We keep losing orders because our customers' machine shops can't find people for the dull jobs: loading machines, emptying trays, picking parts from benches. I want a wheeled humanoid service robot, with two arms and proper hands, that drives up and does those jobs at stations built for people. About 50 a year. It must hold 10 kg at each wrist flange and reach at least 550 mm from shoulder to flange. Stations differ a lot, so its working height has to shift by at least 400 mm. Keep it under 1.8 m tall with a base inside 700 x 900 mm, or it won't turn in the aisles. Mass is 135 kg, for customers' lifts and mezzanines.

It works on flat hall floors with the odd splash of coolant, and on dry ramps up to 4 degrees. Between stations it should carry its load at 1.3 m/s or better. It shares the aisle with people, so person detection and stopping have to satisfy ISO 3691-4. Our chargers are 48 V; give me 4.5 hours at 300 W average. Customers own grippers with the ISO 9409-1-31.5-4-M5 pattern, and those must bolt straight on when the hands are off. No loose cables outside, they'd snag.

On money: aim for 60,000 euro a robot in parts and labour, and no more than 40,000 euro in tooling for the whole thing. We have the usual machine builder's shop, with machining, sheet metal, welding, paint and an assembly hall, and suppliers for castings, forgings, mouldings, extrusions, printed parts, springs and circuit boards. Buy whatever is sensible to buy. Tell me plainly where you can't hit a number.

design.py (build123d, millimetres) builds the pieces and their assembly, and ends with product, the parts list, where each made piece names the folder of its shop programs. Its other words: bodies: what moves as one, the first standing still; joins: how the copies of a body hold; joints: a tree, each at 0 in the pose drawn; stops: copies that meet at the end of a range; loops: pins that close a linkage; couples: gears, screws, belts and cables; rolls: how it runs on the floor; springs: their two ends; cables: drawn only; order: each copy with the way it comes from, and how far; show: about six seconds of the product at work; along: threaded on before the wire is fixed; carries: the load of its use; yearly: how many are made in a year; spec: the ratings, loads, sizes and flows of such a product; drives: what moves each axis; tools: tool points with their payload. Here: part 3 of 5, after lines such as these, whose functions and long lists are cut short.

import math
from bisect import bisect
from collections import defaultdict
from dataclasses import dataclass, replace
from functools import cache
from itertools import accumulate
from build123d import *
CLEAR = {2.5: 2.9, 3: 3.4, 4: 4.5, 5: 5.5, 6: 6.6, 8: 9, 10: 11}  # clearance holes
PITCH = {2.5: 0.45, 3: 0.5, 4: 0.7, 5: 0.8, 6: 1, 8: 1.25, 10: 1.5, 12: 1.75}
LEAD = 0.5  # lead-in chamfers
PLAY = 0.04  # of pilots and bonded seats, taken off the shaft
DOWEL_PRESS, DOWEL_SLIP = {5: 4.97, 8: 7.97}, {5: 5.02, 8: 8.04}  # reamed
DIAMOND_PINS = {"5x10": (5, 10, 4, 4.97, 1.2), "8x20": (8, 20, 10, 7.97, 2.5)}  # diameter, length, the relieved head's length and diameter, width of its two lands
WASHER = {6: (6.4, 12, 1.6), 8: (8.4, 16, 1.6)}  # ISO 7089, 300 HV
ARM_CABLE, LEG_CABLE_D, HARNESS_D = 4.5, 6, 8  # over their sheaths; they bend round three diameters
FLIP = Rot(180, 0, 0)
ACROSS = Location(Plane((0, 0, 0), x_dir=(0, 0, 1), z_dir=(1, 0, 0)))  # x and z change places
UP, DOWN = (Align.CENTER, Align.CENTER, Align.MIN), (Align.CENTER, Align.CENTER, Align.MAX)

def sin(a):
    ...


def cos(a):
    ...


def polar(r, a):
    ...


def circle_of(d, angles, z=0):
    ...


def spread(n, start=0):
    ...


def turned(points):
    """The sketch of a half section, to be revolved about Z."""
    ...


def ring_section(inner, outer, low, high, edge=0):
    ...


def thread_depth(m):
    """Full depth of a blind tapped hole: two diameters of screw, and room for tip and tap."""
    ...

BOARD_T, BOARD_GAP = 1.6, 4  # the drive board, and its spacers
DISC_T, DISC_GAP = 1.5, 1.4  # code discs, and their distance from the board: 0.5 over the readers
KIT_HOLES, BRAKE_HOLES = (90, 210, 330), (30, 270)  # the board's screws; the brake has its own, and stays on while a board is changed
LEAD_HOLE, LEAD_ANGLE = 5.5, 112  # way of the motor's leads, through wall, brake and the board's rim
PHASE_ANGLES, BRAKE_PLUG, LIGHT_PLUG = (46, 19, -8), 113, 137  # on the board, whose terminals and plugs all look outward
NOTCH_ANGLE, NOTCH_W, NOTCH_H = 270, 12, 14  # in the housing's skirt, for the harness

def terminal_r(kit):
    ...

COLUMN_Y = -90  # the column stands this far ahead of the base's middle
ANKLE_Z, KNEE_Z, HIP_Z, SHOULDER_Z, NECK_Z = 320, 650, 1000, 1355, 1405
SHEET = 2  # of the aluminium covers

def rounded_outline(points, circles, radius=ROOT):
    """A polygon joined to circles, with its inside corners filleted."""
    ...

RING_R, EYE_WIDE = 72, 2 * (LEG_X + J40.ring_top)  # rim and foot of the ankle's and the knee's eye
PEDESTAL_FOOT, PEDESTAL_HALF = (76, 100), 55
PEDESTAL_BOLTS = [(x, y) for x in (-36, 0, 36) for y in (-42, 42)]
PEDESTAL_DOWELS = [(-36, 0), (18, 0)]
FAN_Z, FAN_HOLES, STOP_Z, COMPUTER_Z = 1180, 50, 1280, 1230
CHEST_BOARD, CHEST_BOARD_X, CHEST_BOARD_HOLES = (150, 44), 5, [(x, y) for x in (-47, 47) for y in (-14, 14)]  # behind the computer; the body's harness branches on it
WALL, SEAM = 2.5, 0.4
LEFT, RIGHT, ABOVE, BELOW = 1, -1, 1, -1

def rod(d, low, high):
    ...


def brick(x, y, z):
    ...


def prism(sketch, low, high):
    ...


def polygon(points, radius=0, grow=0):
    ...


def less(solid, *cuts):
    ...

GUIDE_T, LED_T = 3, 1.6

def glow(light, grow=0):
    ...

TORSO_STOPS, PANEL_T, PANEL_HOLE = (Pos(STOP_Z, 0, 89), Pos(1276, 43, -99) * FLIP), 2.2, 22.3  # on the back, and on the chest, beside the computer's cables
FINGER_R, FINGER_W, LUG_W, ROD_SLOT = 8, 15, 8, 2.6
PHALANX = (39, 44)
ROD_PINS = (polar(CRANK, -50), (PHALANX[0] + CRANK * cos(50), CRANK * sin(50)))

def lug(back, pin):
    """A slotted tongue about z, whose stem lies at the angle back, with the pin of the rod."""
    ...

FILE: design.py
def make_finger_tip():
    x, y = ROD_PINS[1]
    with BuildPart() as tip:
        with BuildSketch(Plane.YZ.offset(FINGER_R + 0.8)):
            RectangleRounded(2 * FINGER_R + 0.4, FINGER_W, 4)
        with BuildSketch(Plane.YZ.offset(PHALANX[1])):
            RectangleRounded(12, 13, 5.5)
        loft()
        fillet(faces().sort_by(Axis.X)[-1].edges(), 5)
        add(lug(0, (x - PHALANX[0], y)))
    return tip.part


def make_finger_rod():
    a, b = ROD_PINS
    with BuildPart() as link:
        with BuildSketch():
            SlotCenterPoint(((a[0] + b[0]) / 2, (a[1] + b[1]) / 2), b, 2.4)
            with Locations(a, b):
                Circle(2.2)
                Circle(1.04, mode=Mode.SUBTRACT)
        extrude(amount=ROD_SLOT / 2 - 0.2, both=True)
    return link.part


# ---------------------------------------------------------------- the base: its skin
BASE_W, BASE_L, BOW_R, CORNER_R = 600, 760, 1000, 100
BASE_END = BASE_L / 2
ROLL_FLAT = 3  # between the skirt's bow and its corners
SKIRT, BAND, SHELF_Z, DECK = (28, 214), (214.5, 273), 270, (310, 355)
PLINTH, PLINTH_Z, DECK_T, DECK_DRAFT, DECK_TRIM = (250, BASE_L - 100), 385, 3.25, 3, 10  # the deck is drawn from 4 mm sheet
WELL_HALF, WELL_R, WELL_Y, WELL_Z = 99, 10, (-185, 255), (222, 340)  # the leg folds back into it; it ends ahead of the rear scanner's fan
WELL_KERB, WELL_STEP = 280, WELL_Y[1] - WELL_R - 4  # the knee passes over its low rear end
DRAIN, DRAIN_AT, DRAIN_HOLE = (16, 1.5), (-60, 10), 20  # a pipe from its floor, through tunnel and floor plate: outside and wall
LIDAR_Y, LIDAR_HOLE, CAMERA_Z, CAMERA_SLOT = -265, 54, 245, (78, 14)
POST, POST_HOLES = 16, (60, 190, 244)
SIDE_POSTS, END_POSTS = (32, BASE_END - 190), [(x, y) for x in (-112, 112) for y in (40 - BASE_END, BASE_END - 22)]
GLOW_FROM, GLOW_TO, GLOW = 164, BASE_END - 150, (4, 13)  # the corner lights
BATTERY_DOOR = (124, 37, 204)
PANEL = {"stop": 150, "switch": -150, "charge": -195}  # along the rear band
RELEASE = (170, 170)  # the button that frees the brakes: along the rear skirt, and its height
PILLARS, PILLAR_H = [(x, y) for x in (-160, 160) for y in (-SIDE_POSTS[1], SIDE_POSTS[1])], DECK[1] - DECK_T - BAND[1]
LIDAR_FEET = [(x, LIDAR_Y) for x in (-42, 42)]
SCANNERS = [Pos(side * 222, side * (BASE_END - 100), SHELF_Z) * Rot(0, 0, 45) for side in (-1, 1)]  # each sees along one end and one side; nothing stands in their fans
SCANNER_HOLES = [(x, y) for x in (-33, 33) for y in (-33, 33)]
BASE_CAMERA, BASE_CAMERA_HOLES = Pos(0, 17 - BASE_END, SHELF_Z), [(-22.5, 0), (22.5, 0)]


def bow_angle(flat=0):
    arm = BOW_R - CORNER_R
    return math.degrees(math.asin((BASE_W / 2 - CORNER_R) / math.hypot(arm, flat)) - math.atan(flat / arm))


def on_bow(x, z, inset=0):
    """A frame on the rear bow, looking outward."""
    return Pos(0, BASE_END - BOW_R, z) * Rot(0, 0, -math.degrees(math.asin(x / BOW_R))) * Pos(0, BOW_R - inset, 0) * Rot(-90, 0, 0)


def plan(inset=0, flat=0):
    a = bow_angle(flat)
    bow = ((BOW_R - inset) * sin(a), BASE_END - BOW_R + (BOW_R - inset) * cos(a))
    corner = (bow[0] + flat * cos(a), bow[1] - flat * sin(a))
    side = (BASE_W / 2 - inset, corner[1] - (CORNER_R - inset) * cos(a))
    with BuildSketch(mode=Mode.PRIVATE) as outline:
        with BuildLine():
            RadiusArc((-bow[0], bow[1]), bow, BOW_R - inset)
            for sign in (1, -1):
                p, q, s = ((sign * x, y) for x, y in (bow, corner, side))
                if flat:
                    Line(p, q)
                RadiusArc(q, s, sign * (CORNER_R - inset))
            mirror(about=Plane.XZ)
            for sign in (1, -1):
                Line((sign * side[0], side[1]), (sign * side[0], -side[1]))
        make_face()
    return outline.sketch


def side_screws(heights):
    return [Pos(side * BASE_W / 2, y, z) * Rot(0, 90 * side, 0) for side in (1, -1) for y in SIDE_POSTS for z in heights]


def wrap(span):
    """The half of the base's wall that lies at +y."""
    with BuildPart(mode=Mode.PRIVATE) as wall:
        add(less(prism(plan(0, ROLL_FLAT), *span), prism(plan(SHEET, ROLL_FLAT), 0, 400), brick((-400, 400), (-400, SEAM), (0, 400))))
        with Locations(*side_screws([z for z in POST_HOLES if span[0] < z < span[1]])):
            Hole(CLEAR[4] / 2, 2 * SHEET)
    return wall.part


def glow_leads():
    return [Pos(side * BASE_W / 2, GLOW_TO + 8, SKIRT[1] - 3.5) * Rot(0, 90 * side, 0) for side in (1, -1)]


def make_skirt(rear):
    half, low, high = BATTERY_DOOR
    with BuildPart() as skirt:
        add(wrap(SKIRT))
        with Locations(*glow_leads()):
            Hole(1.5, 2 * SHEET)
        if rear:
            add(prism(polygon([(0, BASE_END - BOW_R), *((side * 1.1 * half, BASE_END + BOW_R * (1.1 * math.sqrt(1 - (half / BOW_R) ** 2) - 1)) for side in (1, -1))]), low, high), mode=Mode.SUBTRACT)
            add(on_bow(*RELEASE) * rod(PANEL_HOLE, -5, 5), mode=Mode.SUBTRACT)
    return skirt.part


def make_band(rear):
    with BuildPart() as band:
        add(wrap(BAND))
        if rear:
            add([on_bow(x, POST_HOLES[2]) * rod(PANEL_HOLE, -5, 5) for x in PANEL.values()], mode=Mode.SUBTRACT)
        else:
            add(on_bow(0, CAMERA_Z) * prism(glow(("bar", *CAMERA_SLOT)), -5, 5), mode=Mode.SUBTRACT)
    return band.part


def make_corner_light():
    thick, high = GLOW
    with BuildPart() as strip:
        add(less(prism(plan(-thick, ROLL_FLAT), -high / 2, high / 2), prism(plan(-0.05, ROLL_FLAT), -high, high)))
        add(brick((GLOW_FROM, 400), (GLOW_TO, 400), (-high, high)), mode=Mode.INTERSECT)
        fillet(faces().sort_by(Axis.X)[0].edges().filter_by(Axis.Y), high / 2 - 0.5)
    return strip.part


def deck_form(wall):
    """Deck and plinth as one drawn shape; with wall, the tool that it is drawn over."""
    low, top = DECK[0] - DECK_TRIM * bool(wall), DECK[1] - wall
    with BuildPart(mode=Mode.PRIVATE) as form:
        extrude(Pos(0, 0, low) * Face(plan(wall - (DECK[0] - low) * sin(DECK_DRAFT)).wire()), top - low, taper=DECK_DRAFT)
        fillet(faces().sort_by(Axis.Z)[-1].edges(), 28 - wall)
        with BuildSketch(Plane.XY.offset(top)):
            RectangleRounded(PLINTH[0] - 1.4 * wall, PLINTH[1] - 1.4 * wall, 50 - 0.7 * wall)
        extrude(amount=PLINTH_Z - DECK[1], taper=20)
        fillet(faces().sort_by(Axis.Z)[-1].edges(), 10 - wall)
        fillet(faces().filter_by(Plane.XY).sort_by(Axis.Z)[1].inner_wires()[0].edges(), 22 + wall)
    return form.part


def well_outline(grow=0):
    return polygon([(x, y) for y, xs in zip(WELL_Y, ((-1, 1), (1, -1))) for x in (WELL_HALF * s for s in xs)], WELL_R, grow)


def deck_slot():
    """It is open at the rear, so that the deck lifts and slides off forward"""
    return polygon([(-WELL_HALF, WELL_Y[0]), (WELL_HALF, WELL_Y[0]), (WELL_HALF, BASE_END + 30), (-WELL_HALF, BASE_END + 30)], WELL_R)


def make_deck():
    with BuildPart() as deck:
        add(less(deck_form(0), deck_form(DECK_T), prism(deck_slot(), 0, 400)))
        with Locations((0, LIDAR_Y, PLINTH_Z)):
            Hole(LIDAR_HOLE / 2)
        with Locations(*[(*p, DECK[1]) for p in PILLARS]):
            Hole(CLEAR[4] / 2)
    return deck.part


def make_shelf():
    """The black floor of the slot that the scanners look through."""
    with BuildPart() as shelf:
        with BuildSketch():
            add(plan(SHEET + 0.5))
            add(well_outline(2 * SHEET), mode=Mode.SUBTRACT)
            with Locations(*PILLARS, *LIDAR_FEET, *post_places(), *(at * Pos(*p, -SHELF_Z) for at in SCANNERS for p in SCANNER_HOLES)):
                Circle(CLEAR[4] / 2, mode=Mode.SUBTRACT)
            with Locations(*(BASE_CAMERA * Pos(*p, -SHELF_Z) for p in BASE_CAMERA_HOLES)):
                Circle(CLEAR[3] / 2, mode=Mode.SUBTRACT)
            with Locations(*(at * Pos(0, 0, -SHELF_Z) for at in SCANNERS)):
                Circle(33, mode=Mode.SUBTRACT)
            with Locations((0, LIDAR_Y)):
                Circle(BUSH[1] / 2, mode=Mode.SUBTRACT)
        extrude(amount=BAND[1] - SHELF_Z)
    return shelf.part


def make_well_wall(hand):
    """One half of the lining of the leg's well."""
    with BuildPart() as wall:
        add(less(prism(well_outline(2 * SHEET), *WELL_Z), prism(well_outline(SHEET), 0, 400), brick((-200, SEAM), (-400, 400), (0, 400)), brick((0, 200), (WELL_STEP, 400), (WELL_KERB, 400))))
        if hand == RIGHT:
            mirror(about=Plane.YZ, mode=Mode.REPLACE)
    return wall.part


def make_well_floor():
    """It is welded tight under the walls, and bedded in sealant on the pad, round the pedestal and the grommet"""
    with BuildPart() as floor:
        with BuildSketch():
            add(well_outline(2 * SHEET))
            with Locations((0, COLUMN_Y)):
                RectangleRounded(EYE_WIDE + 3, 2 * PEDESTAL_HALF + 3, 1, mode=Mode.SUBTRACT)
            with Locations(LEG_CABLE):
                Circle(GROMMET[0] / 2 + 1, mode=Mode.SUBTRACT)
                Rectangle(GROMMET[0], GROMMET[0] + 2, align=(Align.MIN, Align.CENTER), mode=Mode.SUBTRACT)
            with Locations(DRAIN_AT):
                Circle(DRAIN[0] / 2 - DRAIN[1], mode=Mode.SUBTRACT)
        extrude(amount=SHEET)
    return floor.part


def make_drain_pipe():
    d, wall = DRAIN
    with BuildPart() as pipe:
        revolve(turned(ring_section(d - 2 * wall, d, SKIRT[0], WELL_Z[0] - SHEET)), Axis.Z)
    return pipe.part


def pillar_section():
    return [(0, 0), (8, 0, LEAD), (8, PILLAR_H, LEAD), (0, PILLAR_H)]


def make_pillar():
    with BuildPart() as pillar:
        revolve(turned(pillar_section()), Axis.Z)
        with Locations(Pos(0, 0, PILLAR_H), FLIP):
            Hole(2, thread_depth(4))
    return pillar.part


# ---------------------------------------------------------------- the base: its welded frame and running gear
FLOOR, PLATE = (30, 38), 6
TUNNEL_HALF, TUNNEL_TOP, TUNNEL_Y = 101, 205, (-190, 322)
PAD, LEG_CABLE = (176, 160), (-63, COLUMN_Y)  # the pad takes the column's moment out to the tunnel's walls
BUSH = (14, 18, 21)  # for cables: bore, outside, length
GROMMET, SIDE_BY_SIDE = (20, 31), (HARNESS_D / 2 + 0.2, -LEG_CABLE_D / 2 - 0.2)  # it seals the column's two cables, and stands 8 over the well's floor; where they lie
LIFT_HOLES = [(x, y) for x in (-268, 268) for y in (152 - BASE_END, BASE_END - 152)]  # M10, for jacking feet and transport bolts, or for eyebolts while the covers are off
# Twin castors with a short trail stand far out in the corners: going forward, the front pair touches the floor 284 ahead of the middle.
CASTOR_H, CASTOR_TRAIL, CASTOR_WHEEL, CASTOR_HALF, CASTOR_PLATE = 85, 16, (63, 17), 23, (75, 60)
CASTOR_HOLES = [(x, y) for x in (-30, 30) for y in (-22.5, 22.5)]  # the castor makers' 60 x 45
CASTOR_AT = (195, BASE_END - 80)
CASTORS = [Pos(x * CASTOR_AT[0], y * CASTOR_AT[1], CASTOR_H) for x in (1, -1) for y in (-1, 1)]
HAT_SPAN, HAT_W, HAT_T, HAT_BEND = 112, 62, 8, 12  # the wheels sweep a circle of 103
WELD_PLAY = 0.2  # round what stands in the floor plate's cut-outs
BAR_PLAY = (1, 1.5)  # more for the pivot blocks, whose rolled bar may be 0.5 thicker and 0.75 wider; they are clamped to the slots' outer edges
WHEEL_D, WHEEL_W, TRACK, HUB_D, HUB_PCD, AXLE_Y = 200, 45, 500, 170, 36, -50  # the axle lies midway between the centre of mass empty and loaded
# Each wheel leads its arm from a low pivot, so that braking presses it down. It rises and falls 14; the foot or the crest of a 5 degree ramp asks 13.
ARM_X, ARM_T, PIVOT, ARM_SWING = 200, 20, (130, 62), 4.5
ARM_NOSE, ARM_TAIL, SPRING_Y = -128, 175, -112  # its ends meet the floor plate
GEAR_D, GEAR_PILOT, GEAR_PCD = 76, 56, 66
# The spring puts 225 N on its wheel, 180 at full droop and 270 at full rise. That is grip enough for a dry ramp of 5 degrees, and no more: what the wheels carry, the castors lack against tipping.
SPRING = {"wire": 2.5, "outer": 26, "active_coils": 17, "free_length": 150, "fitted_length": 77}
# So slender a spring would buckle: it runs on a guide, and its seat straddles the arm.
GUIDE_D, GUIDE_L, SEAT_D, SEAT_SPIGOT, SEAT_CHEEK, SEAT_BORE = SPRING["outer"] - 2 * SPRING["wire"] - 1, 50, 28, 5, 3, 15
SEAT_T, GUIDE_FLANGE, TOP_WASHER = 2.5, 3, (10.5, 30, 2.5)
BLOCK, PIVOT_BUSH = (20, 36, 50), (16, 22, 25)
BUSH_PRESS = 0.04  # the bush comes so much over its H7 seat (ISO 2795); a mandrel presses it in, and leaves its bore at 16 H7
BATTERY, BATTERY_Y = (180, 338, 158), END_POSTS[1][1] + POST / 2
POWER_BOARD, POWER_BOARD_Y = (190, 100), -258
POWER_BOARD_HOLES = [(x * (POWER_BOARD[0] / 2 - 5), y * (POWER_BOARD[1] / 2 - 5)) for x in (-1, 1) for y in (-1, 1)] + [(0, -7)]
PLUGS = {"resistor": (-76, 40), "right wheel": (-58, 40), "left wheel": (-40, 40), "battery": (-22, 40), "leg": (0, 40), "body": (22, 40), "converter": (48, 40), "feed": (72, 40),
         "contactor": (-6, 6), "joints": (20, 3),
         "charge": (80, -12), "switch": (62, -14), "lidar": (54, -43), "battery signals": (42, -43), "left wheel signals": (24, -43), "safety": (0, -42), "computer": (-26, -43),
         "right wheel signals": (-49, -43), "leg signals": (-84, -14), "body signals": (-80, -27)}  # on the power board
LIGHT_PLUGS = {(x, y): (x * (70 + 4.5 * y), -43) for x in (1, -1) for y in (1, -1)}
SOCKET_Y, SOCKET_HOLES, SOCKET_FOOT = BATTERY_Y - BATTERY[1] - 16, [(-16, 0), (16, 0)], 10  # it is screwed on from under the floor plate
BATTERY_LEAD, MOTOR_SLOT = (14, 135), (230, GEAR_D + 8)
UNITS = {"Wheel driver": (110, 66, 32), "Main fuse": (56, 26, 28), "Contactor": (40, 44, 56), "Converter": (100, 66, 40), "Base computer": (130, 66, 50), "Safety controller": (90, 66, 45),
         "Brake resistor": (66, 47, 26), "Precharge resistor": (50, 36, 28), "Chest computer": (112, 44, 26)}
UPPER_ROW, LOWER_ROW, UPRIGHT_Y = 159, 91, -144
ON_TUNNEL = {"left wheel": ("Wheel driver", 1, 70, LOWER_ROW), "fuse": ("Main fuse", 1, 42, UPPER_ROW), "first contactor": ("Contactor", 1, 120, UPPER_ROW), "second contactor": ("Contactor", 1, 190, UPPER_ROW),
             "precharge": ("Precharge resistor", 1, 266, UPPER_ROW), "converter": ("Converter", 1, UPRIGHT_Y, 118), "right wheel": ("Wheel driver", -1, 70, LOWER_ROW),
             "computer": ("Base computer", -1, 80, UPPER_ROW), "safety": ("Safety controller", -1, 226, UPPER_ROW), "resistor": ("Brake resistor", -1, UPRIGHT_Y, 118)}  # piece, side, y and z


def unit_ears(name):
    return [(side * (UNITS[name][0] / 2 + 8), 0) for side in (-1, 1)]


def tunnel_wall(side, y, z):
    return Location(Plane((side * TUNNEL_HALF, y, z), x_dir=(0, 1, 0), z_dir=(side, 0, 0)))


def unit_frame(side, y, z):
    """Those ahead of the wheel motors stand upright."""
    return tunnel_wall(side, y, z) * Rot(0, 0, 90 * (y == UPRIGHT_Y))


def post_places():
    return [(side * (BASE_W / 2 - SHEET - POST / 2), sign * y) for side in (1, -1) for y in SIDE_POSTS for sign in (1, -1)] + END_POSTS


def pedestal_spots(holes):
    return [(x, COLUMN_Y - y) for x, y in holes]


def castor_cut():
    """The corner at +x and +y: the hat's legs stand in it, against its sides and its step."""
    x, y = CASTOR_AT
    with BuildSketch(mode=Mode.PRIVATE) as corner:
        with Locations((x, y)):
            Circle(HAT_SPAN / 2)
        with Locations((x, y - HAT_W / 2)):
            Rectangle(HAT_SPAN + 2 * (HAT_T + WELD_PLAY), HAT_SPAN, align=(Align.CENTER, Align.MIN))
        with Locations((x, y + HAT_W / 2)):
            Rectangle(HAT_SPAN, HAT_SPAN, align=Align.MIN)
    return corner.sketch


def make_floor_plate():
    corners = [turn * castor_cut() for turn in (Rot(), Rot(0, 0, 180))]
    with BuildPart() as plate:
        with BuildSketch():
            add(plan(SHEET + 0.5))
            add(corners, mode=Mode.SUBTRACT)
            mirror(corners, Plane.XZ, mode=Mode.SUBTRACT)
            with Locations(*[(side * TRACK / 2, AXLE_Y) for side in (1, -1)]):
                RectangleRounded(WHEEL_W + 10, WHEEL_D - 4, 6, mode=Mode.SUBTRACT)
            with Locations(*[(side * (ARM_X - 0.1 - (BLOCK[0] + BAR_PLAY[0]) / 2), PIVOT[0]) for side in (1, -1)]):
                Rectangle(BLOCK[0] + BAR_PLAY[0], BLOCK[1] + BAR_PLAY[1], mode=Mode.SUBTRACT)
            with Locations((0, COLUMN_Y)):
                RectangleRounded(100, 116, 10, mode=Mode.SUBTRACT)  # to reach the pedestal's bolts
            with Locations(*post_places()):
                Circle(CLEAR[5] / 2, mode=Mode.SUBTRACT)
            with Locations(*[(x, SOCKET_Y + y) for x, y in SOCKET_HOLES]):
                Circle(CLEAR[4] / 2, mode=Mode.SUBTRACT)
            with Locations(DRAIN_AT):
                Circle(DRAIN_HOLE / 2, mode=Mode.SUBTRACT)
            for m, spots in floor_threads().items():
                with Locations(*spots):
                    Circle(m / 2, mode=Mode.SUBTRACT)
        extrude(amount=FLOOR[1] - FLOOR[0])
    return plate.part


def floor_threads():
    return {10: LIFT_HOLES, 8: [(side * (ARM_X + ARM_T / 2), SPRING_Y) for side in (1, -1)], 3: [(x, POWER_BOARD_Y + y) for x, y in POWER_BOARD_HOLES]}


def channel(half, low, top, length, t, radius):
    """Plate bent to an upturned U, along y."""
    with BuildPart(mode=Mode.PRIVATE) as bent:
        with BuildSketch(Plane.XZ):
            with Locations((0, low)):
                RectangleRounded(2 * half, 2 * (top - low), radius + t)
                RectangleRounded(2 * (half - t), 2 * (top - low - t), radius, mode=Mode.SUBTRACT)
                Rectangle(2 * half, top - low, align=(Align.CENTER, Align.MAX), mode=Mode.SUBTRACT)
        extrude(amount=length / 2, both=True)
    return bent.part

def make_tunnel():
    with BuildPart() as tunnel:
        add(Pos(0, sum(TUNNEL_Y) / 2, 0) * channel(TUNNEL_HALF, FLOOR[1], TUNNEL_TOP, TUNNEL_Y[1] - TUNNEL_Y[0], PLATE, PLATE))
        with Locations(*[(*p, TUNNEL_TOP) for p in pedestal_spots(PEDESTAL_BOLTS)]):
            Hole(CLEAR[10] / 2, PLATE)
        for side in (1, -1):  # round the wheel motors
            add(tunnel_wall(side, AXLE_Y, FLOOR[1]) * prism(glow(("bar", *MOTOR_SLOT)).rotate(Axis.Z, 90), -PLATE, 0), mode=Mode.SUBTRACT)
        for d, at in ((BUSH[1], tunnel_wall(1, *BATTERY_LEAD)), (GROMMET[0] + 1, Pos(*LEG_CABLE, TUNNEL_TOP)), (DRAIN_HOLE, Pos(*DRAIN_AT, TUNNEL_TOP))):
            with Locations(at):
                Hole(d / 2, PLATE)
        with Locations(*[unit_frame(*where) * Pos(*p) for name, *where in ON_TUNNEL.values() for p in unit_ears(name)]):
            Hole(2, PLATE)
    return tunnel.part


def make_pedestal_pad():
    with BuildPart() as pad:
        with BuildSketch():
            with Locations((0, COLUMN_Y)):
                RectangleRounded(*PAD, 8)
        extrude(amount=ANKLE_Z - PEDESTAL_FOOT[1] - TUNNEL_TOP)
        with Locations(*pedestal_spots(PEDESTAL_BOLTS)):
            Hole(CLEAR[10] / 2)
        with Locations(LEG_CABLE):
            Hole(GROMMET[0] / 2)
        with Locations(*pedestal_spots(PEDESTAL_DOWELS)):
            Hole(DOWEL_SLIP[8] / 2)
    return pad.part


def make_castor_hat():
    with BuildPart() as hat:
        add(channel(HAT_SPAN / 2 + HAT_T, FLOOR[0] - CASTOR_H, HAT_T, HAT_W, HAT_T, HAT_BEND))
        with Locations(*CASTOR_HOLES):
            Cylinder(3, HAT_T, align=UP, mode=Mode.SUBTRACT)
    return hat.part


def make_post():
    """It is screwed in at both ends, and comes out to let a wheel or its motor pass."""
    with BuildPart() as post:
        add(brick((-POST / 2, POST / 2), (-POST / 2, POST / 2), (FLOOR[1], SHELF_Z)))
        with Locations(Pos(0, 0, SHELF_Z), *[Pos(POST / 2, 0, z) * ACROSS for z in POST_HOLES]):
            Hole(2, thread_depth(4))
        with Locations(Pos(0, 0, FLOOR[1]) * FLIP):
            Hole(2.5, thread_depth(5))
    return post.part


def make_pivot_block():
    """The arm's pivot lies along z; y is up."""
    foot = FLOOR[0] - PIVOT[1]
    with BuildPart() as block:
        add(brick((-BLOCK[1] / 2, BLOCK[1] / 2), (foot, foot + BLOCK[2]), (-BLOCK[0], 0)))
        Hole(6)
    return block.part


def arm_stop(y):
    """The height of an end of the arm that meets the floor plate at full swing."""
    return PIVOT[1] + (FLOOR[1] - PIVOT[1] + abs(y - PIVOT[0]) * sin(ARM_SWING)) / cos(ARM_SWING)


SPRING_SCREW, PIVOT_SCREW = (10, 120, 8, 13), (16, 25.2, 12, 18)  # ISO 7379: shoulder, its length, thread, its length
SPRING_SEAT = FLOOR[1] + SPRING_SCREW[1] - TOP_WASHER[2] - GUIDE_FLANGE - SPRING["fitted_length"] - SEAT_T
ARM_PIVOT = (PIVOT[0] - AXLE_Y, PIVOT[1] - WHEEL_D / 2)


def swing_arm_outline():
    """About the wheel's axle, with x backward and y up."""
    nose, tail, top = arm_stop(ARM_NOSE), arm_stop(ARM_TAIL), WHEEL_D / 2 + 40
    corners = [(ARM_NOSE, nose), (ARM_TAIL, tail), (ARM_TAIL, tail + 16), (PIVOT[0] + 14, PIVOT[1] + 20), (AXLE_Y + 26, top), (AXLE_Y - 28, top), (AXLE_Y - 38, top - 10), (AXLE_Y - 38, SPRING_SEAT), (ARM_NOSE, SPRING_SEAT)]
    return [(y - AXLE_Y, z - WHEEL_D / 2) for y, z in corners]


def make_swing_arm():
    """It is the same on both faces, and serves both sides."""
    with BuildPart() as arm:
        extrude(rounded_outline(swing_arm_outline(), []), ARM_T / 2, both=True)
        Hole(GEAR_PILOT / 2)
        with Locations(*circle_of(GEAR_PCD, spread(4, 45))):
            Hole(CLEAR[5] / 2)
        with Locations(ARM_PIVOT):
            Hole(PIVOT_BUSH[1] / 2)
        with Locations(Pos(SPRING_Y - AXLE_Y, 0, 0) * Rot(90, 0, 0)):
            Hole(SEAT_BORE / 2, 60)
    return arm.part


def make_pivot_bush():
    bore, outside, long = PIVOT_BUSH
    with BuildPart() as bush:
        revolve(turned(ring_section(bore, outside + BUSH_PRESS, 0, long, 0.4)), Axis.Z)
    return bush.part


def make_shoulder_screw(d, length, m, thread):
    with BuildPart() as screw:
        revolve(turned([(0, -thread), (m / 2, -thread, 0.9), (m / 2, 0), ((d - PLAY) / 2, 0), ((d - PLAY) / 2, length), (0.75 * d, length), (0.75 * d, length + 0.7 * d, 0.7), (0, length + 0.7 * d)]), Axis.Z)
        with BuildSketch(Plane.XY.offset(length + 0.7 * d)):
            RegularPolygon(d / 4, 6, major_radius=False)
        extrude(amount=-0.4 * d, mode=Mode.SUBTRACT)
    return screw.part


def make_wheel_spring():
    with BuildPart() as spring:
        revolve(turned(ring_section(SPRING["outer"] - 2 * SPRING["wire"], SPRING["outer"], 0, SPRING["fitted_length"])), Axis.Z)
    return spring.part


def spring_guide_section():
    """It hangs from z = 0, where the spring bears."""
    bore = SPRING_SCREW[0] / 2 + 0.1
    return [(bore, -GUIDE_L, LEAD), (GUIDE_D / 2, -GUIDE_L, 2), (GUIDE_D / 2, 0), (SEAT_D / 2, 0), (SEAT_D / 2, GUIDE_FLANGE, LEAD), (bore, GUIDE_FLANGE, LEAD)]


def make_spring_guide():
    with BuildPart() as guide:
        revolve(turned(spring_guide_section()), Axis.Z)
    return guide.part


def make_spring_seat():
    with BuildPart() as seat:
        revolve(turned([(SEAT_BORE / 2, -SEAT_CHEEK), (SEAT_D / 2, -SEAT_CHEEK), (SEAT_D / 2, SEAT_T), (GUIDE_D / 2, SEAT_T), (GUIDE_D / 2, SEAT_T + SEAT_SPIGOT, 1), (SEAT_BORE / 2, SEAT_T + SEAT_SPIGOT)]), Axis.Z)
        Box(ARM_T + 0.5, SEAT_D, SEAT_CHEEK, align=DOWN, mode=Mode.SUBTRACT)
    return seat.part


def make_washer(bore, outside, thick):
    with BuildPart() as washer:
        revolve(turned(ring_section(bore, outside, 0, thick)), Axis.Z)
    return washer.part


WHEEL_FACE = TRACK / 2 - WHEEL_W / 2 - ARM_X + 2  # of the gearmotor's output, from its flange


def make_wheel_motor():
    with BuildPart() as motor:
        revolve(turned([(0, -150), (31, -150, 2), (31, -118), (35, -118, 1), (35, -52), (GEAR_D / 2, -52, 1), (GEAR_D / 2, 0, LEAD), (GEAR_PILOT / 2 - PLAY / 2, 0), (GEAR_PILOT / 2 - PLAY / 2, ARM_T - 2, LEAD),
                        (24.05, ARM_T - 2), (24.05, -20), (0, -20)]), Axis.Z)
        with Locations(*circle_of(GEAR_PCD, spread(4, 45))):
            Hole(2.5, 12)
    return motor.part


def make_wheel_motor_output():
    with BuildPart() as output:
        revolve(turned([(0, -19.9), (24, -19.9), (24, WHEEL_FACE, LEAD), (0, WHEEL_FACE)]), Axis.Z)
        with Locations(*circle_of(HUB_PCD, spread(6), WHEEL_FACE)):
            Hole(3, 14)
    return output.part


def wheel_hub_section():
    r = HUB_D / 2 - PLAY / 2
    return [(10, 0), (24.02, 0), (24.02, -2, 0.3), (r, -2, 1), (r, WHEEL_W - 2, 1), (r - 7, WHEEL_W - 2, 1), (r - 7, 9), (10, 9)]


def make_wheel_hub():
    with BuildPart() as hub:
        revolve(turned(wheel_hub_section()), Axis.Z)
        with Locations(*circle_of(HUB_PCD, spread(6))):
            Hole(CLEAR[6] / 2)
    return hub.part


def make_tyre():
    with BuildPart() as tyre:
        revolve(turned(ring_section(HUB_D, WHEEL_D, -2, WHEEL_W - 2)), Axis.Z)
        fillet(edges().filter_by(GeomType.CIRCLE).group_by(SortBy.RADIUS)[-1], 5)
    return tyre.part


CASTOR_AXLE = Pos(-CASTOR_TRAIL, 0, CASTOR_WHEEL[0] / 2 - CASTOR_H) * Rot(90, 0, 0)


def make_castor_plate():
    with BuildPart() as plate:
        with BuildSketch():
            RectangleRounded(*CASTOR_PLATE, 6)
            with Locations(*CASTOR_HOLES):
                Circle(CLEAR[6] / 2, mode=Mode.SUBTRACT)
        extrude(amount=-4)
        revolve(turned([(0, -4), (23, -4), (23, -9), (6, -9), (6, -16.1), (9, -16.1), (9, -18), (0, -18)]), Axis.Z)  # upper race and king pin
    return plate.part


def make_castor_fork():
    """A head, and a blade between the two wheels."""
    x, z, blade = -CASTOR_TRAIL, CASTOR_WHEEL[0] / 2 - CASTOR_H, CASTOR_HALF - CASTOR_WHEEL[1] - 1
    with BuildPart() as fork:
        with BuildSketch(Plane.XZ):
            Polygon((20, -20), (-22, -20), (x - 12, z), (x - 6, z - 11), (x + 8, z - 11), align=None)
        extrude(amount=blade, both=True)
        revolve(turned([(0, -20), (24, -20, 1), (24, -9.1), (6.1, -9.1), (6.1, -16), (9.2, -16), (9.2, -18.2), (0, -18.2)]), Axis.Z)
        add([CASTOR_AXLE * rod(10, -CASTOR_HALF, CASTOR_HALF), *(CASTOR_AXLE * turn * rod(16, CASTOR_HALF - 2, CASTOR_HALF) for turn in (Rot(), FLIP))])
    return fork.part


def make_castor_wheel():
    """One of the two, in its place on the axle."""
    r, inner = CASTOR_WHEEL[0] / 2, CASTOR_HALF - CASTOR_WHEEL[1]
    with BuildPart() as wheel:
        revolve(turned([(5.05, inner - 0.8), (9, inner - 0.8), (9, inner), (r, inner, 3), (r, CASTOR_HALF, 3), (r - 9, CASTOR_HALF), (r - 9, CASTOR_HALF - 2.2), (5.05, CASTOR_HALF - 2.2)]), Axis.Z)
    return wheel.part


def make_unit(name):
    """A finned case with two ears, standing on z = 0."""
    long, wide, high = UNITS[name]
    with BuildPart() as unit:
        Box(long, wide, high, align=UP)
        chamfer(edges().filter_by(Axis.Z), 2)
        if long > 80:
            with Locations((0, 0, high)):
                with GridLocations(8, 0, long // 8 - 2, 1):
                    Box(4, wide, 5, align=DOWN, mode=Mode.SUBTRACT)
        Box(long + 28, 20, 2, align=UP)
        with Locations(*unit_ears(name)):
            Hole(CLEAR[4] / 2)
    return unit.part


def make_battery():
    """Its flange lies on y = 0, and it slides on the floor plate."""
    wide, long, high = BATTERY
    with BuildPart() as pack:
        add(brick((-wide / 2, wide / 2), (-long, 0), (FLOOR[1], FLOOR[1] + high)))
        chamfer(edges().filter_by(Axis.Y), 4)
        add(brick((-120, 120), (0, 3), (FLOOR[1] + 2, BATTERY_DOOR[2] - 3)))
        add(brick((-45, 45), (-22, 3), (140, 168)), mode=Mode.SUBTRACT)  # grip
        with Locations(*battery_screws()):
            Hole(CLEAR[4] / 2, 3)
    return pack.part


def battery_screws():
    return [Pos(x, 3, z) * Rot(-90, 0, 0) for x, _ in END_POSTS[::2] for z in POST_HOLES[:2]]


def make_battery_socket():
    with BuildPart() as socket:
        add([brick((-22, 22), (-6, BATTERY_Y - BATTERY[1] - SOCKET_Y), (0, SOCKET_FOOT)), brick((-22, 22), (5, BATTERY_Y - BATTERY[1] - SOCKET_Y), (0, 40))])
        with Locations(*SOCKET_HOLES):
            Hole(2)
    return socket.part


def make_power_board():
    with BuildPart() as board:
        Box(*POWER_BOARD, BOARD_T, align=UP)
        with Locations(*POWER_BOARD_HOLES):
            Hole(1.6)
    return board.part


def make_cable_bush():
    bore, outside, long = BUSH[0] / 2, BUSH[1] / 2, BUSH[2]
    with BuildPart() as bush:
        revolve(turned([(bore, -long, 0.3), (outside, -long, 0.3), (outside, 0), (outside + 1.5, 0), (outside + 1.5, 1.5), (bore, 1.5, LEAD)]), Axis.Z)
    return bush.part


def make_leg_grommet():
    d, long = GROMMET
    with BuildPart() as grommet:
        revolve(turned([(0, -2), (d / 2 + 2.5, -2), (d / 2 + 2.5, 0), (d / 2, 0), (d / 2, long, 1), (0, long)]), Axis.Z)
        for cable_d, y in zip((LEG_CABLE_D, HARNESS_D), SIDE_BY_SIDE):
            with Locations((0, y)):
                Hole(cable_d / 2)
    return grommet.part


def make_chest_board():
    with BuildPart() as board:
        Box(*CHEST_BOARD, BOARD_T, align=UP)
        with Locations(*CHEST_BOARD_HOLES):
            Hole(1.6)
    return board.part


def make_scanner():
    with BuildPart() as scanner:
        Box(80, 80, 55, align=DOWN)
        fillet(edges().filter_by(Axis.Z), 6)
        revolve(turned([(0, 0), (32, 0), (32, 8), (27, 28), (31, 28), (31, 34, 2), (0, 34)]), Axis.Z)
        with Locations(*SCANNER_HOLES):
            Hole(2, 10)
    return scanner.part


def make_base_camera():
    with BuildPart() as camera:
        Box(90, 25, 37, align=DOWN)
        fillet(edges().filter_by(Axis.Y), 5)
        with Locations(*[Pos(x, -12.5, CAMERA_Z - SHELF_Z) * Rot(90, 0, 0) for x in (-25, 0, 25)]):
            Hole(4, 1)
        with Locations(*BASE_CAMERA_HOLES):
            Hole(1.5, 8)
    return camera.part


def make_lidar():
    with BuildPart() as lidar:
        revolve(turned([(0, 0), (30, 0), (30, 27, 1), (26, 27), (26, 32), (0, 32)]), Axis.Z)
        with Locations((0, 0, 32)):
            Sphere(26, arc_size1=0, align=UP)
        Box(100, 16, 3, align=UP)
        with Locations(*[(x, 0) for x, _ in LIDAR_FEET]):
            Hole(CLEAR[4] / 2)
    return lidar.part


def make_panel_body():
    """Of a button or socket for a 22 mm hole."""
    with BuildPart() as body:
        revolve(turned([(0, 5), (9.2, 5), (9.2, 11), (14.75, 11, 1), (14.75, 0), (11, 0), (11, -13), (0, -13)]), Axis.Z)
    return body.part


def make_panel_nut():
    with BuildPart() as nut:
        revolve(turned(ring_section(22, 29, -PANEL_T - 6, -PANEL_T)), Axis.Z)
    return nut.part


def make_panel_contacts():
    with BuildPart() as contacts:
        add(brick((-10, 10), (-14, 14), (-47, -13)))
    return contacts.part


def make_stop_head():
    with BuildPart() as head:
        revolve(turned([(0, 10), (9.1, 10), (9.1, 20), (20, 20, 1.5), (20, 39), (0, 39)]), Axis.Z)
        fillet(faces().sort_by(Axis.Z)[-1].edges(), 9)
    return head.part


FAN, FAN_T = 60, 15


def make_fan_frame():
    with BuildPart() as frame:
        with BuildSketch():
            RectangleRounded(FAN, FAN, 4)
            Circle(28.5, mode=Mode.SUBTRACT)
            with GridLocations(FAN_HOLES, FAN_HOLES, 2, 2):
                Circle(2.15, mode=Mode.SUBTRACT)
        extrude(amount=FAN_T)
        Cylinder(14.5, 2.4, align=UP)
        with PolarLocations(21.5, 3):
            Box(15, 3.8, 2.4, align=UP)
    return frame.part


def make_fan_rotor():
    with BuildPart() as rotor:
        add(rod(29, 2.6, FAN_T - 0.5))
        with Locations(*[Rot(0, 0, a) * Pos(20, 0, 8.6) * Rot(40, 0, 0) for a in spread(7)]):
            Box(14, 15, 1)
    return rotor.part
# ---------------------------------------------------------------- where every copy sits, what holds it, and when it goes in
PLACES, BODIES = defaultdict(list), defaultdict(list)
JOINS, AXES, COUPLES, DRIVES, CABLES, LOOPS, MODULES = [], [], [], [], [], [], {}
X, Y, Z = (1, 0, 0), (0, 1, 0), (0, 0, 1)
BACK_X, BACK_Y, BACK_Z = (-1, 0, 0), (0, -1, 0), (0, 0, -1)


def point(frame, p=(0, 0, 0)):
    return [round(v, 4) for v in (frame * Pos(*p)).position]


def way(frame, d):
    return [round(v, 7) for v in ((frame * Pos(*d)).position - frame.position).normalized()]


def place(piece, body, at=Location()):
    PLACES[piece].append(at)
    BODIES[body].append(name := f"{piece}-{len(PLACES[piece])}")
    return name


def latest(piece):
    return f"{piece}-{len(PLACES[piece])}"


def put(names, frame=None, side=Z, travel=30):
    step = {"put": [names] if isinstance(names, str) else list(names)}
    return step | {"from": way(frame, side), "travel": travel} if frame else step


def group(name, steps, frame=None, side=Z, travel=30):
    """Built aside, then put in as one."""
    return [{"group": name, "steps": steps}, put("@" + name, frame, side, travel)]


def screws(m, length, body, frame, spots, kind="Screw"):
    """Screws whose heads bear at the spots and look along the frame's z."""
    return put([place(f"{kind} {'M' * (m in PITCH)}{m:g}x{length:g}", body, frame * Pos(*p)) for p in spots], frame, Z, length + 2)


def cable(d, finish, *stops):
    """Each stop: body, frame, point and heading in that frame."""
    CABLES.append({"d": d, "finish": finish, "through": [[body, point(frame, p), way(frame, heading)] for body, frame, p, heading in stops]})


def abreast(d, stops, across=(0.02, 1, 0.01), sides=(0.5, -0.5)):
    """The ways of two cables side by side along these stops; at the first they lie square to across."""
    headings = [Vector(way(frame, heading)) for _, frame, _, heading in stops]
    offsets = [headings[0].cross(Vector(across)).normalized() * d]
    for a, b in zip(headings, headings[1:]):
        offsets.append(offsets[-1] - (a + b) * (offsets[-1].dot(b) / max(1 + a.dot(b), 1e-6)))
    return [[(body, Pos(offset * side) * frame, p, heading) for (body, frame, p, heading), offset in zip(stops, offsets)] for side in sides]


def pair(d, finish, *stops, **how):
    """Two cores; the second is black."""
    for colour, core in zip((finish, "black plastic"), abreast(d, stops, **how)):
        cable(d, colour, *core)


def hinge(name, on, moves, frame, span=None, **more):
    AXES.append({"name": name, "type": "hinge", "on": on, "moves": moves, "at": point(frame), "axis": way(frame, Z), **({"range": list(span)} if span else {}), **more})


def ball_bearing(size, fixed, turning, at):
    name = "Bearing {}x{}x{}".format(*size)
    return [place(name + " outer", fixed, at), place(name + " inner", turning, at)]


def joint_leads(j, at, fixed):
    """The motor's three leads and the brake's two pass the board's rim, and end on its outer face."""
    kit, d = j.kit, j.kit.lead
    rim, r, board = kit.board_d / 2 - 2, terminal_r(kit), at * Pos(0, 0, j.board_top) * Rot(0, 180, 0)
    for k, angle in enumerate(PHASE_ANGLES):
        out, aside = polar(0.6 * d, 120 * k)
        down = on(fixed, at * Rot(0, 0, LEAD_ANGLE) * Pos(out, aside), ((j.lead_r, 0, j.wall_top + 1), BACK_Z), ((j.lead_r, 0, j.wall_low), BACK_Z), ((rim, 0, j.board_top), BACK_Z))
        over = [on(fixed, board * Rot(0, 0, a), ((r, 0, BOARD_T + kit.terminal[1] + (k - 0.5) * d / 2), BACK_Y))[0] for a in PHASE_ANGLES[:k]]
        cable(d, "blue plastic", *down, *over, *on(fixed, board * Rot(0, 0, angle), ((r, 0, BOARD_T + kit.terminal[1] / 2), BACK_Y)))
    pair(0.8, "red plastic", *on(fixed, at * Rot(0, 0, LEAD_ANGLE), ((rim - 1, -2, j.brake_low), BACK_Z), ((rim - 1, -1.5, j.board_low), BACK_Z)),
         *on(fixed, board * Rot(0, 0, KIT_HOLES[0]), ((r, 0, BOARD_T + kit.m + 1.2), Y)), *on(fixed, board * Rot(0, 0, BRAKE_PLUG), ((r, 0, BOARD_T + 1), Y)))


def joint(name, j, at, out, fixed, output, span, sense=1, inverted=False, speed=None):
    """A whole joint round a gear ring that is already there. out: the frame of the output's holes; inverted: the housing is the link that moves."""
    rotor, kit, size = name + " rotor", j.kit, j.size
    _, _, boss_pcd, boss_m, boss_n, boss_screw = j.boss
    bearing = [place(f"Output bearing {j.race_name} outer", fixed, at), place(f"Output bearing {j.race_name} inner", output, out), place(f"Output seal {j.race_name}", fixed, at)]
    cup, tube = place(f"Flexspline {size}", output, out), place(f"Cable tube {size}", output, out)
    front = [put(bearing), put(place(f"Friction shim {size}", output, out), at, BACK_Z, 10), put(cup, at, BACK_Z, 10), put(tube, at, BACK_Z, 60),
             screws(boss_m, boss_screw, output, out * FLIP, circle_of(boss_pcd, spread(boss_n, -22.5), j.flange_h - j.flange_top))]

    housing, plate, shaft = place(j.housing_name, fixed, at), place(f"Bearing plate {size}", fixed, at), place(f"Rotor shaft {size}", rotor, at)
    stator = [place(f"Stator {size}", fixed, at), place(f"Winding {size}", fixed, at)]
    magnets, wave = place(f"Rotor {size}", rotor, at), place(f"Wave generator {size}", rotor, at)
    near, far = (ball_bearing(kit.bearing, fixed, rotor, at * Pos(0, 0, z)) for z in (j.front_bearing, j.rear_bearing))
    cartridge = [put(housing), put(stator, at, Z, 50), *group(rotor, [put(shaft), put(magnets, at, Z, 60), put(near, at, Z, 35), put(far, at, BACK_Z, 30)], at, Z, 80),
                 put(place(f"Wave spring {kit.name}", fixed, at * Pos(0, 0, j.front_bearing + kit.bearing[2])), at, Z, 30), put(plate, at, Z, 35), put(wave, at, Z, 20),
                 put(place(f"Circular spline {size}", fixed, at), at, Z, 20), screws(kit.m, kit.keeper, fixed, at, circle_of(j.pcd, j.keepers, j.keeper_seat))]

    brake = [place(f"Brake {kit.name}", fixed, at * Pos(0, 0, j.wall_low)), place(f"Brake disc {kit.name}", rotor, at * Pos(0, 0, j.wall_low))]
    motor_disc = place(f"Motor code disc {kit.name}", rotor, at * Pos(0, 0, j.board_top + DISC_GAP))
    spacers = [place("Board spacer", fixed, at * Pos(*p)) for p in circle_of(kit.pcd, KIT_HOLES, j.board_top)]
    board = place(f"Drive board {kit.name}", fixed, at * Pos(0, 0, j.board_top) * Rot(0, 180, 0))
    output_disc = place(f"Output code disc {kit.name}", output, out * Pos(0, 0, j.board_low - DISC_GAP) * FLIP)
    # Stator and magnets are bonded for good. Wave generator, brake hub, code discs and the rear bearing sit in a medium retaining compound, and come off with a puller.
    # Each code disc is pushed home against its shoulder.
    JOINS.extend([[stator[0], housing, "glue"], [magnets, shaft, "glue"], [wave, shaft, "glue"], [brake[1], shaft, "glue"], [motor_disc, shaft, "glue"], [output_disc, tube, "glue"],
                  [far[0], housing, "glue"], [near[1], shaft, "press"], [far[1], shaft, "press"]])

    MODULES[name] = (j, at, fixed, output)
    hinge(name, *((output, fixed) if inverted else (fixed, output)), at if sense > 0 else at * FLIP, span)
    hinge(rotor, fixed, rotor, at)
    COUPLES.append({"follows": rotor, "drive": name, "ratio": j.ratio * sense * (1 if inverted else -1), "between": [wave, cup], "unit": True})
    DRIVES.append({"joint": name, "by": [stator[0], magnets], "rated": j.rating[0], "peak": j.rating[1], "speed": speed or j.rating[2], "brake": True})
    joint_leads(j, at, fixed)
    # The rotor is turned slowly while the flexspline goes in, and again while the long screws are drawn up crosswise: the mesh then centres itself.
    sunk = [screws(j.m, j.screw, fixed, at, circle_of(j.pcd, j.holes, j.head_seat))] if j.wide else []
    return [*group(name + " motor", cartridge, at, BACK_Z, 30), *sunk, *group(name + " output", front, at, Z, -j.tube_low),
            screws(j.m, j.race_screw, fixed, at, circle_of(j.race[1], j.race_holes, j.race_seat)),
            put(brake, at, BACK_Z, 35), screws(kit.m, kit.brake_screw, fixed, at * FLIP, circle_of(kit.pcd, [-a for a in BRAKE_HOLES], -j.brake_low - kit.m - 0.5)),
            put(motor_disc, at, BACK_Z, 25), put(spacers, at, BACK_Z, 25), put(board, at, BACK_Z, 20),
            screws(kit.m, kit.screw, fixed, at * Rot(0, 180, 0), circle_of(kit.pcd, KIT_HOLES, -j.board_low)), put(output_disc, at, BACK_Z, 15)]


def dowels(size, body, frames, into, side, diamonds=0):
    """diamonds: how many of each pair are diamond pins, relieved toward the mate, so that both go in though their distance strays: one, or both if a spigot between them centres."""
    is_diamond = [i % 2 >= 2 - diamonds for i in range(len(frames))]
    names = [place(f"Dowel {size}", body, at) for at, diamond in zip(frames, is_diamond) if not diamond]
    for at, mate in [(at, frames[i - 1 if i % 2 else i + 1]) for i, at in enumerate(frames) if is_diamond[i]]:
        toward, head_out = (at.inverse() * mate).position, Pos() if side == Z else Pos(0, 0, DIAMOND_PINS[size][1]) * FLIP
        names.append(place(f"Diamond pin {size}", body, at * Rot(0, 0, math.degrees(math.atan2(toward.Y, toward.X))) * head_out))
    JOINS.extend([name, into, "press"] for name in names)
    return put(names, frames[0], side, 15)


def on_washers(m, length, body, frame, spots):
    """Hardened washers at the spots, and screws on them."""
    return [put([place(f"Washer M{m}", body, frame * Pos(*p)) for p in spots], frame, Z, 12), screws(m, length, body, frame * Pos(0, 0, WASHER[m][2]), spots)]


def screws_at(m, length, body, frames, seat=0, kind="Button screw"):
    """One step for each screw, as each looks its own way."""
    return [screws(m, length, body, f, [(0, 0, seat)], kind) for f in frames]


def glued(piece, body, at, to, travel=12, side=Z):
    JOINS.append([name := place(piece, body, at), to, "glue"])
    return put(name, at, side, travel)


def lamp(name, body, at, cover):
    return [glued(name + " LEDs", body, at * Pos(0, 0, -GUIDE_T - LED_T), cover), glued(name + " guide", body, at * Pos(0, 0, -GUIDE_T), cover)]


def mirrored(frame, hand):
    """The frame on the robot's other side; its y turns round, so that it stays right-handed."""
    plane = Plane(frame)
    origin, x, z = ((hand * v.X, v.Y, v.Z) for v in (plane.origin, plane.x_dir, plane.z_dir))
    return Location(Plane(origin, x_dir=x, z_dir=z))


def on(body, frame, *stops):
    return [(body, frame, p, heading) for p, heading in stops]


def terminals(name, heading):
    """The board's supply terminals, which the cables in and out share; a plug for each one's signals stands beside them. The sheaths end inside the housing, and the bare cores bend tighter."""
    j, at, fixed, _ = MODULES[name]
    return on(fixed, at * Rot(0, 0, NOTCH_ANGLE), ((terminal_r(j.kit), 0, j.board_low - 0.75 * j.kit.terminal[1]), heading))


def into_tube(name, d, aside=0):
    """Over the code disc, and round the bend to the far wall of the cable tube. aside: how far it lies off the middle, beside another cable."""
    j, at, fixed, _ = MODULES[name]
    bend, bore = 3 * d, j.kit.tube_bore / 2
    far = math.sqrt((bore - d / 2 - 0.1) ** 2 - aside**2)
    top = j.tube_low - 0.2 + math.sqrt((bend - d / 2) ** 2 - max(bend - far - bore, 0) ** 2)
    return on(fixed, at * Rot(0, 0, NOTCH_ANGLE), ((bend - far, 0, top - bend), BACK_X), ((-far, 0, top), Z))


def through(name, d, aside=0):
    """A cable's way from a joint's board through its tube, up to the last bend at the output."""
    _, at, _, output = MODULES[name]
    return terminals(name, (-1, 0, -1)) + into_tube(name, d, aside) + on(output, at, ((0, 0, -6 * d), Z))


def reverse(stops):
    return [(body, frame, p, tuple(-v for v in heading)) for body, frame, p, heading in stops[::-1]]


def port(name, slant=0):
    """In through the hole ahead of the stub, past the board's rim."""
    j, at, fixed, _ = MODULES[name]
    return on(fixed, at * Rot(0, 0, NOTCH_ANGLE), ((j.d / 2, 0, j.port - 1.5 + 10 * slant), (-1, 0, -slant)), ((j.skirt, 0, j.port - 3.5), (-1, 0, -0.4)))


def notch(name, d):
    j, at, fixed, _ = MODULES[name]
    return on(fixed, at, ((0, 4 - j.d / 2, j.rear + d / 2 + 0.3), Y))


def plug_in(name, d):
    """In through the housing, to the board."""
    return notch(name, d) + terminals(name, (-1, 0, -0.1))


def light_lead_to(name, stops):
    """From a light along these stops, and down into its plug on a joint's board."""
    j, at, fixed, _ = MODULES[name]
    plug, r = at * Pos(0, 0, j.board_top) * Rot(0, 180, 0) * Rot(0, 0, LIGHT_PLUG), j.kit.board_d / 2 - 6
    pair(1, "white plastic", *on(fixed, plug, ((r, 0, BOARD_T + 1), Z), ((r - 2, 0, BOARD_T + 5.5), (-1, 0, 0.5))), *reverse(stops), across=way(plug, X))


WORLD, NOTCH_BACK = Location(), Rot(0, 0, -90)
UPRIGHT = Location(Plane((0, COLUMN_Y, 0), x_dir=Z, z_dir=Y))
SPRINGS, STOPS, WHEELS, TOOLS = [], [], [], []


def column(z, x=0):
    return Location(Plane((x, COLUMN_Y, z), x_dir=Z, z_dir=X))


# ---------------------------------------------------------------- the base
def frame_steps():
    floor, tunnel = place("Floor plate", "base", Pos(0, 0, FLOOR[0])), place("Tunnel", "base")
    pad = place("Pedestal pad", "base", Pos(0, 0, TUNNEL_TOP))
    hats = [place("Castor hat", "base", at) for at in CASTORS]
    blocks = [place("Pivot block", "base", Pos(x, *PIVOT) * Rot(90, 0, 0) * Rot(0, 90, 0)) for x in (ARM_X - 0.1, BLOCK[0] - ARM_X + 0.1)]
    JOINS.extend([[pad, tunnel, "weld"], *([name, floor, "weld"] for name in (tunnel, *hats, *blocks))])
    return [put(floor), put(tunnel, WORLD), put(pad, WORLD), put(hats + blocks, WORLD)]


def castor_steps(k, at):
    fork, trail = f"castor {k}", Pos(at.position) * Rot(0, 0, -90)
    parts = [place("Castor plate", "base", at), place("Castor fork", fork, trail)]
    hinge(fork, "base", fork, at)
    for side, turn in (("a", Rot()), ("b", FLIP)):
        parts.append(place("Castor wheel", wheel := f"castor wheel {k}{side}", trail * CASTOR_AXLE * turn))
        hinge(wheel, fork, wheel, trail * CASTOR_AXLE)
        WHEELS.append([wheel, parts[-1]])
    return [put(parts, WORLD, BACK_Z, 80), screws(6, 12, "base", at * FLIP, [(*p, 4) for p in CASTOR_HOLES]) | {"travel": CASTOR_H}]


def wheel_steps(hand):
    side = "left" if hand == LEFT else "right"
    arm, wheel, middle = side + " swing arm", side + " wheel", hand * (ARM_X + ARM_T / 2)
    flat = Pos(middle, AXLE_Y, WHEEL_D / 2) * Rot(90, 0, 0) * Rot(0, 90, 0)
    axle, pivot = (Location(Plane((hand * ARM_X, *at), x_dir=Y, z_dir=(hand, 0, 0))) for at in ((AXLE_Y, WHEEL_D / 2), PIVOT))
    hub_at, seat = axle * Pos(0, 0, WHEEL_FACE), Pos(middle, SPRING_Y, SPRING_SEAT + SEAT_T)
    top = seat * Pos(0, 0, SPRING["fitted_length"])
    plate, bush = place("Swing arm", arm, flat), place("Pivot bush", arm, pivot)
    motor = [place("Wheel motor", arm, axle), place("Wheel motor output", wheel, axle)]
    hub, tyre, spring = place("Wheel hub", wheel, hub_at), place("Tyre", wheel, hub_at), place("Wheel spring", "base", seat)
    JOINS.extend([[bush, plate, "press"], [tyre, hub, "glue"]])  # a tyre maker casts the tread onto the hub
    hinge(arm, "base", arm, flat * Pos(*ARM_PIVOT), (-ARM_SWING, ARM_SWING))
    hinge(wheel, arm, wheel, flat)
    STOPS.extend({"joint": arm, "at": end, "between": [plate, "Floor plate-1"]} for end in (-ARM_SWING, ARM_SWING))
    DRIVES.append({"joint": wheel, "by": motor, "rated": 22, "peak": 60, "speed": 900, "brake": True})
    SPRINGS.append({"copy": spring, "from": [arm, point(seat)], "to": ["base", point(top)]})
    WHEELS.insert(0, [wheel, tyre])
    unit = [put(plate), put(bush, axle, Z, 25), put(motor, axle, BACK_Z, 35), screws(5, 30, arm, axle, circle_of(GEAR_PCD, spread(4, 45), ARM_T))]
    # A fork on the top washer holds the spring down while its screw is started.
    return [{"group": arm, "steps": unit}, put("@" + arm) | {"path": [[hand * 72, 0, 0], [0, 0, 260]]}, put(place("Pivot screw", "base", pivot * Pos(0, 0, -0.1)), axle, Z, 40),
            put(place("Spring seat", arm, Pos(middle, SPRING_Y, SPRING_SEAT)), WORLD, Z, 80), put(spring, WORLD, Z, 80), put(place("Spring guide", "base", top), WORLD, Z, 60),
            put(place("Spring washer", "base", top * Pos(0, 0, GUIDE_FLANGE)), WORLD),
            put(place("Spring screw", "base", Pos(middle, SPRING_Y, FLOOR[1])), WORLD, Z, 140), put(place("Lock nut", "base", Pos(middle, SPRING_Y, FLOOR[0]) * FLIP), WORLD, BACK_Z, 10),
            {"group": wheel, "steps": [put(hub), put(tyre, axle, Z, 50)]}, put("@" + wheel) | {"path": [[hand * 3, 0, 0], [0, 0, 280]]},
            screws(6, 20, wheel, hub_at, circle_of(HUB_PCD, spread(6), 9))]


def unit_steps(name, body, at):
    return [put(place(name, body, at), at, Z, 20), screws(4, 8, body, at, [(*p, 2) for p in unit_ears(name)])]


def electric_steps():
    board = Pos(0, POWER_BOARD_Y, FLOOR[1])
    bushes = [glued("Cable bush", "base", tunnel_wall(1, *BATTERY_LEAD), "Tunnel-1", 25), glued("Leg grommet", "base", Pos(*LEG_CABLE, TUNNEL_TOP - PLATE), "Tunnel-1", 35, BACK_Z)]
    return [*bushes, *(step for name, *where in ON_TUNNEL.values() for step in unit_steps(name, "base", unit_frame(*where))),
            put([place("Board spacer", "base", board * Pos(*p)) for p in POWER_BOARD_HOLES], WORLD), put(place("Power board", "base", board * Pos(0, 0, BOARD_GAP)), WORLD),
            screws(3, 12, "base", board, [(*p, BOARD_GAP + BOARD_T) for p in POWER_BOARD_HOLES])]


def shelf_steps():
    top, under = Pos(0, 0, BAND[1]), Pos(0, 0, SHELF_Z) * FLIP
    shelf = place("Shelf", "base", Pos(0, 0, SHELF_Z))
    walls = [place(side + " well wall", "base") for side in ("Left", "Right")]
    floor, drain = place("Well floor", "base", Pos(0, 0, WELL_Z[0] - SHEET)), place("Drain pipe", "base", Pos(*DRAIN_AT))
    JOINS.extend([*([wall, other, "weld"] for wall in walls for other in (shelf, floor)), [drain, floor, "weld"], [floor, "Pedestal pad-1", "glue"]])
    lidar = Pos(0, LIDAR_Y, BAND[1] + PILLAR_H)
    posts = [place("Post", "base", Pos(x, y) * Rot(0, 0, 90 if (x, y) in END_POSTS else 90 - math.copysign(90, x))) for x, y in post_places()]
    steps = [put(shelf), put(walls, WORLD, Z, 80), put(floor, WORLD, BACK_Z), put(drain, WORLD, BACK_Z), glued("Cable bush", "base", top * Pos(0, LIDAR_Y), shelf, 25), put([place("Pillar", "base", top * Pos(*p)) for p in PILLARS + LIDAR_FEET], WORLD),
             screws(4, 10, "base", under, [(x, -y, 0) for x, y in PILLARS + LIDAR_FEET]),
             put([place("Scanner", "base", at) for at in SCANNERS] + [place("Base camera", "base", BASE_CAMERA)], WORLD, BACK_Z, 45),
             screws(4, 10, "base", top, [point(at, (*p, -SHELF_Z)) for at in SCANNERS for p in SCANNER_HOLES]),
             screws(3, 8, "base", top, [point(BASE_CAMERA, (*p, -SHELF_Z)) for p in BASE_CAMERA_HOLES]),
             put(place("Lidar", "base", lidar), WORLD), screws(4, 10, "base", lidar, [(x, 0, 3) for x, _ in LIDAR_FEET])]
    return [put(posts, WORLD), screws(5, 16, "base", Pos(0, 0, FLOOR[0]) * FLIP, [(x, -y, 0) for x, y in post_places()], "Button screw"), *group("shelf", steps, WORLD, Z, 260), screws(4, 10, "base", top, post_places())]


def skirt_steps():
    steps = []
    for end, turn in (("Front", Rot(0, 0, 180)), ("Rear", Rot())):
        skirt, band = place(end + " skirt", "base", turn), place(end + " band", "base", turn)
        if end == "Rear":
            frames = {name: on_bow(x, POST_HOLES[2]) for name, x in PANEL.items()}
            fittings = [*panel_steps("Stop button", "base", frames["stop"]), *panel_steps("Power switch", "base", frames["switch"]), *panel_steps("Charging socket", "base", frames["charge"])]
            steps += [*group("rear skirt", [put(skirt), *panel_steps("Release button", "base", on_bow(*RELEASE))], turn, Y, 350), *group("rear band", [put(band), *fittings], turn, Y, 350)]
        else:
            steps.append(put([skirt, band], turn, Y, 350))
        for side in (1, -1):
            at = turn * Pos(side * BASE_W / 2, 0, 0) * Rot(0, 90 * side, 0)
            steps.append(screws(4, 10, "base", at, [(-side * z, y, 0) for y in SIDE_POSTS for z in POST_HOLES], "Button screw"))
            at = Pos(0, 0, SKIRT[1]) * turn * Rot(0, 90 - 90 * side, 0)
            steps.append(glued("Corner light", "base", at, skirt, 20, (1, 1, 0)))
    battery = Pos(0, BATTERY_Y, 0)
    return [*steps, put(place("Battery", "base", battery), WORLD, Y, 300), *screws_at(4, 12, "base", [battery * f for f in battery_screws()], 0, "Screw")]


def panel_steps(name, body, at):
    outside = [place(name, body, at)] + ([place("Stop button head", body, at)] if name == "Stop button" else [])
    return [put(outside, at, Z, 20), put(place(name + " nut", body, at), at, BACK_Z, 20), put(place(name + " contacts", body, at), at, BACK_Z, 10)]
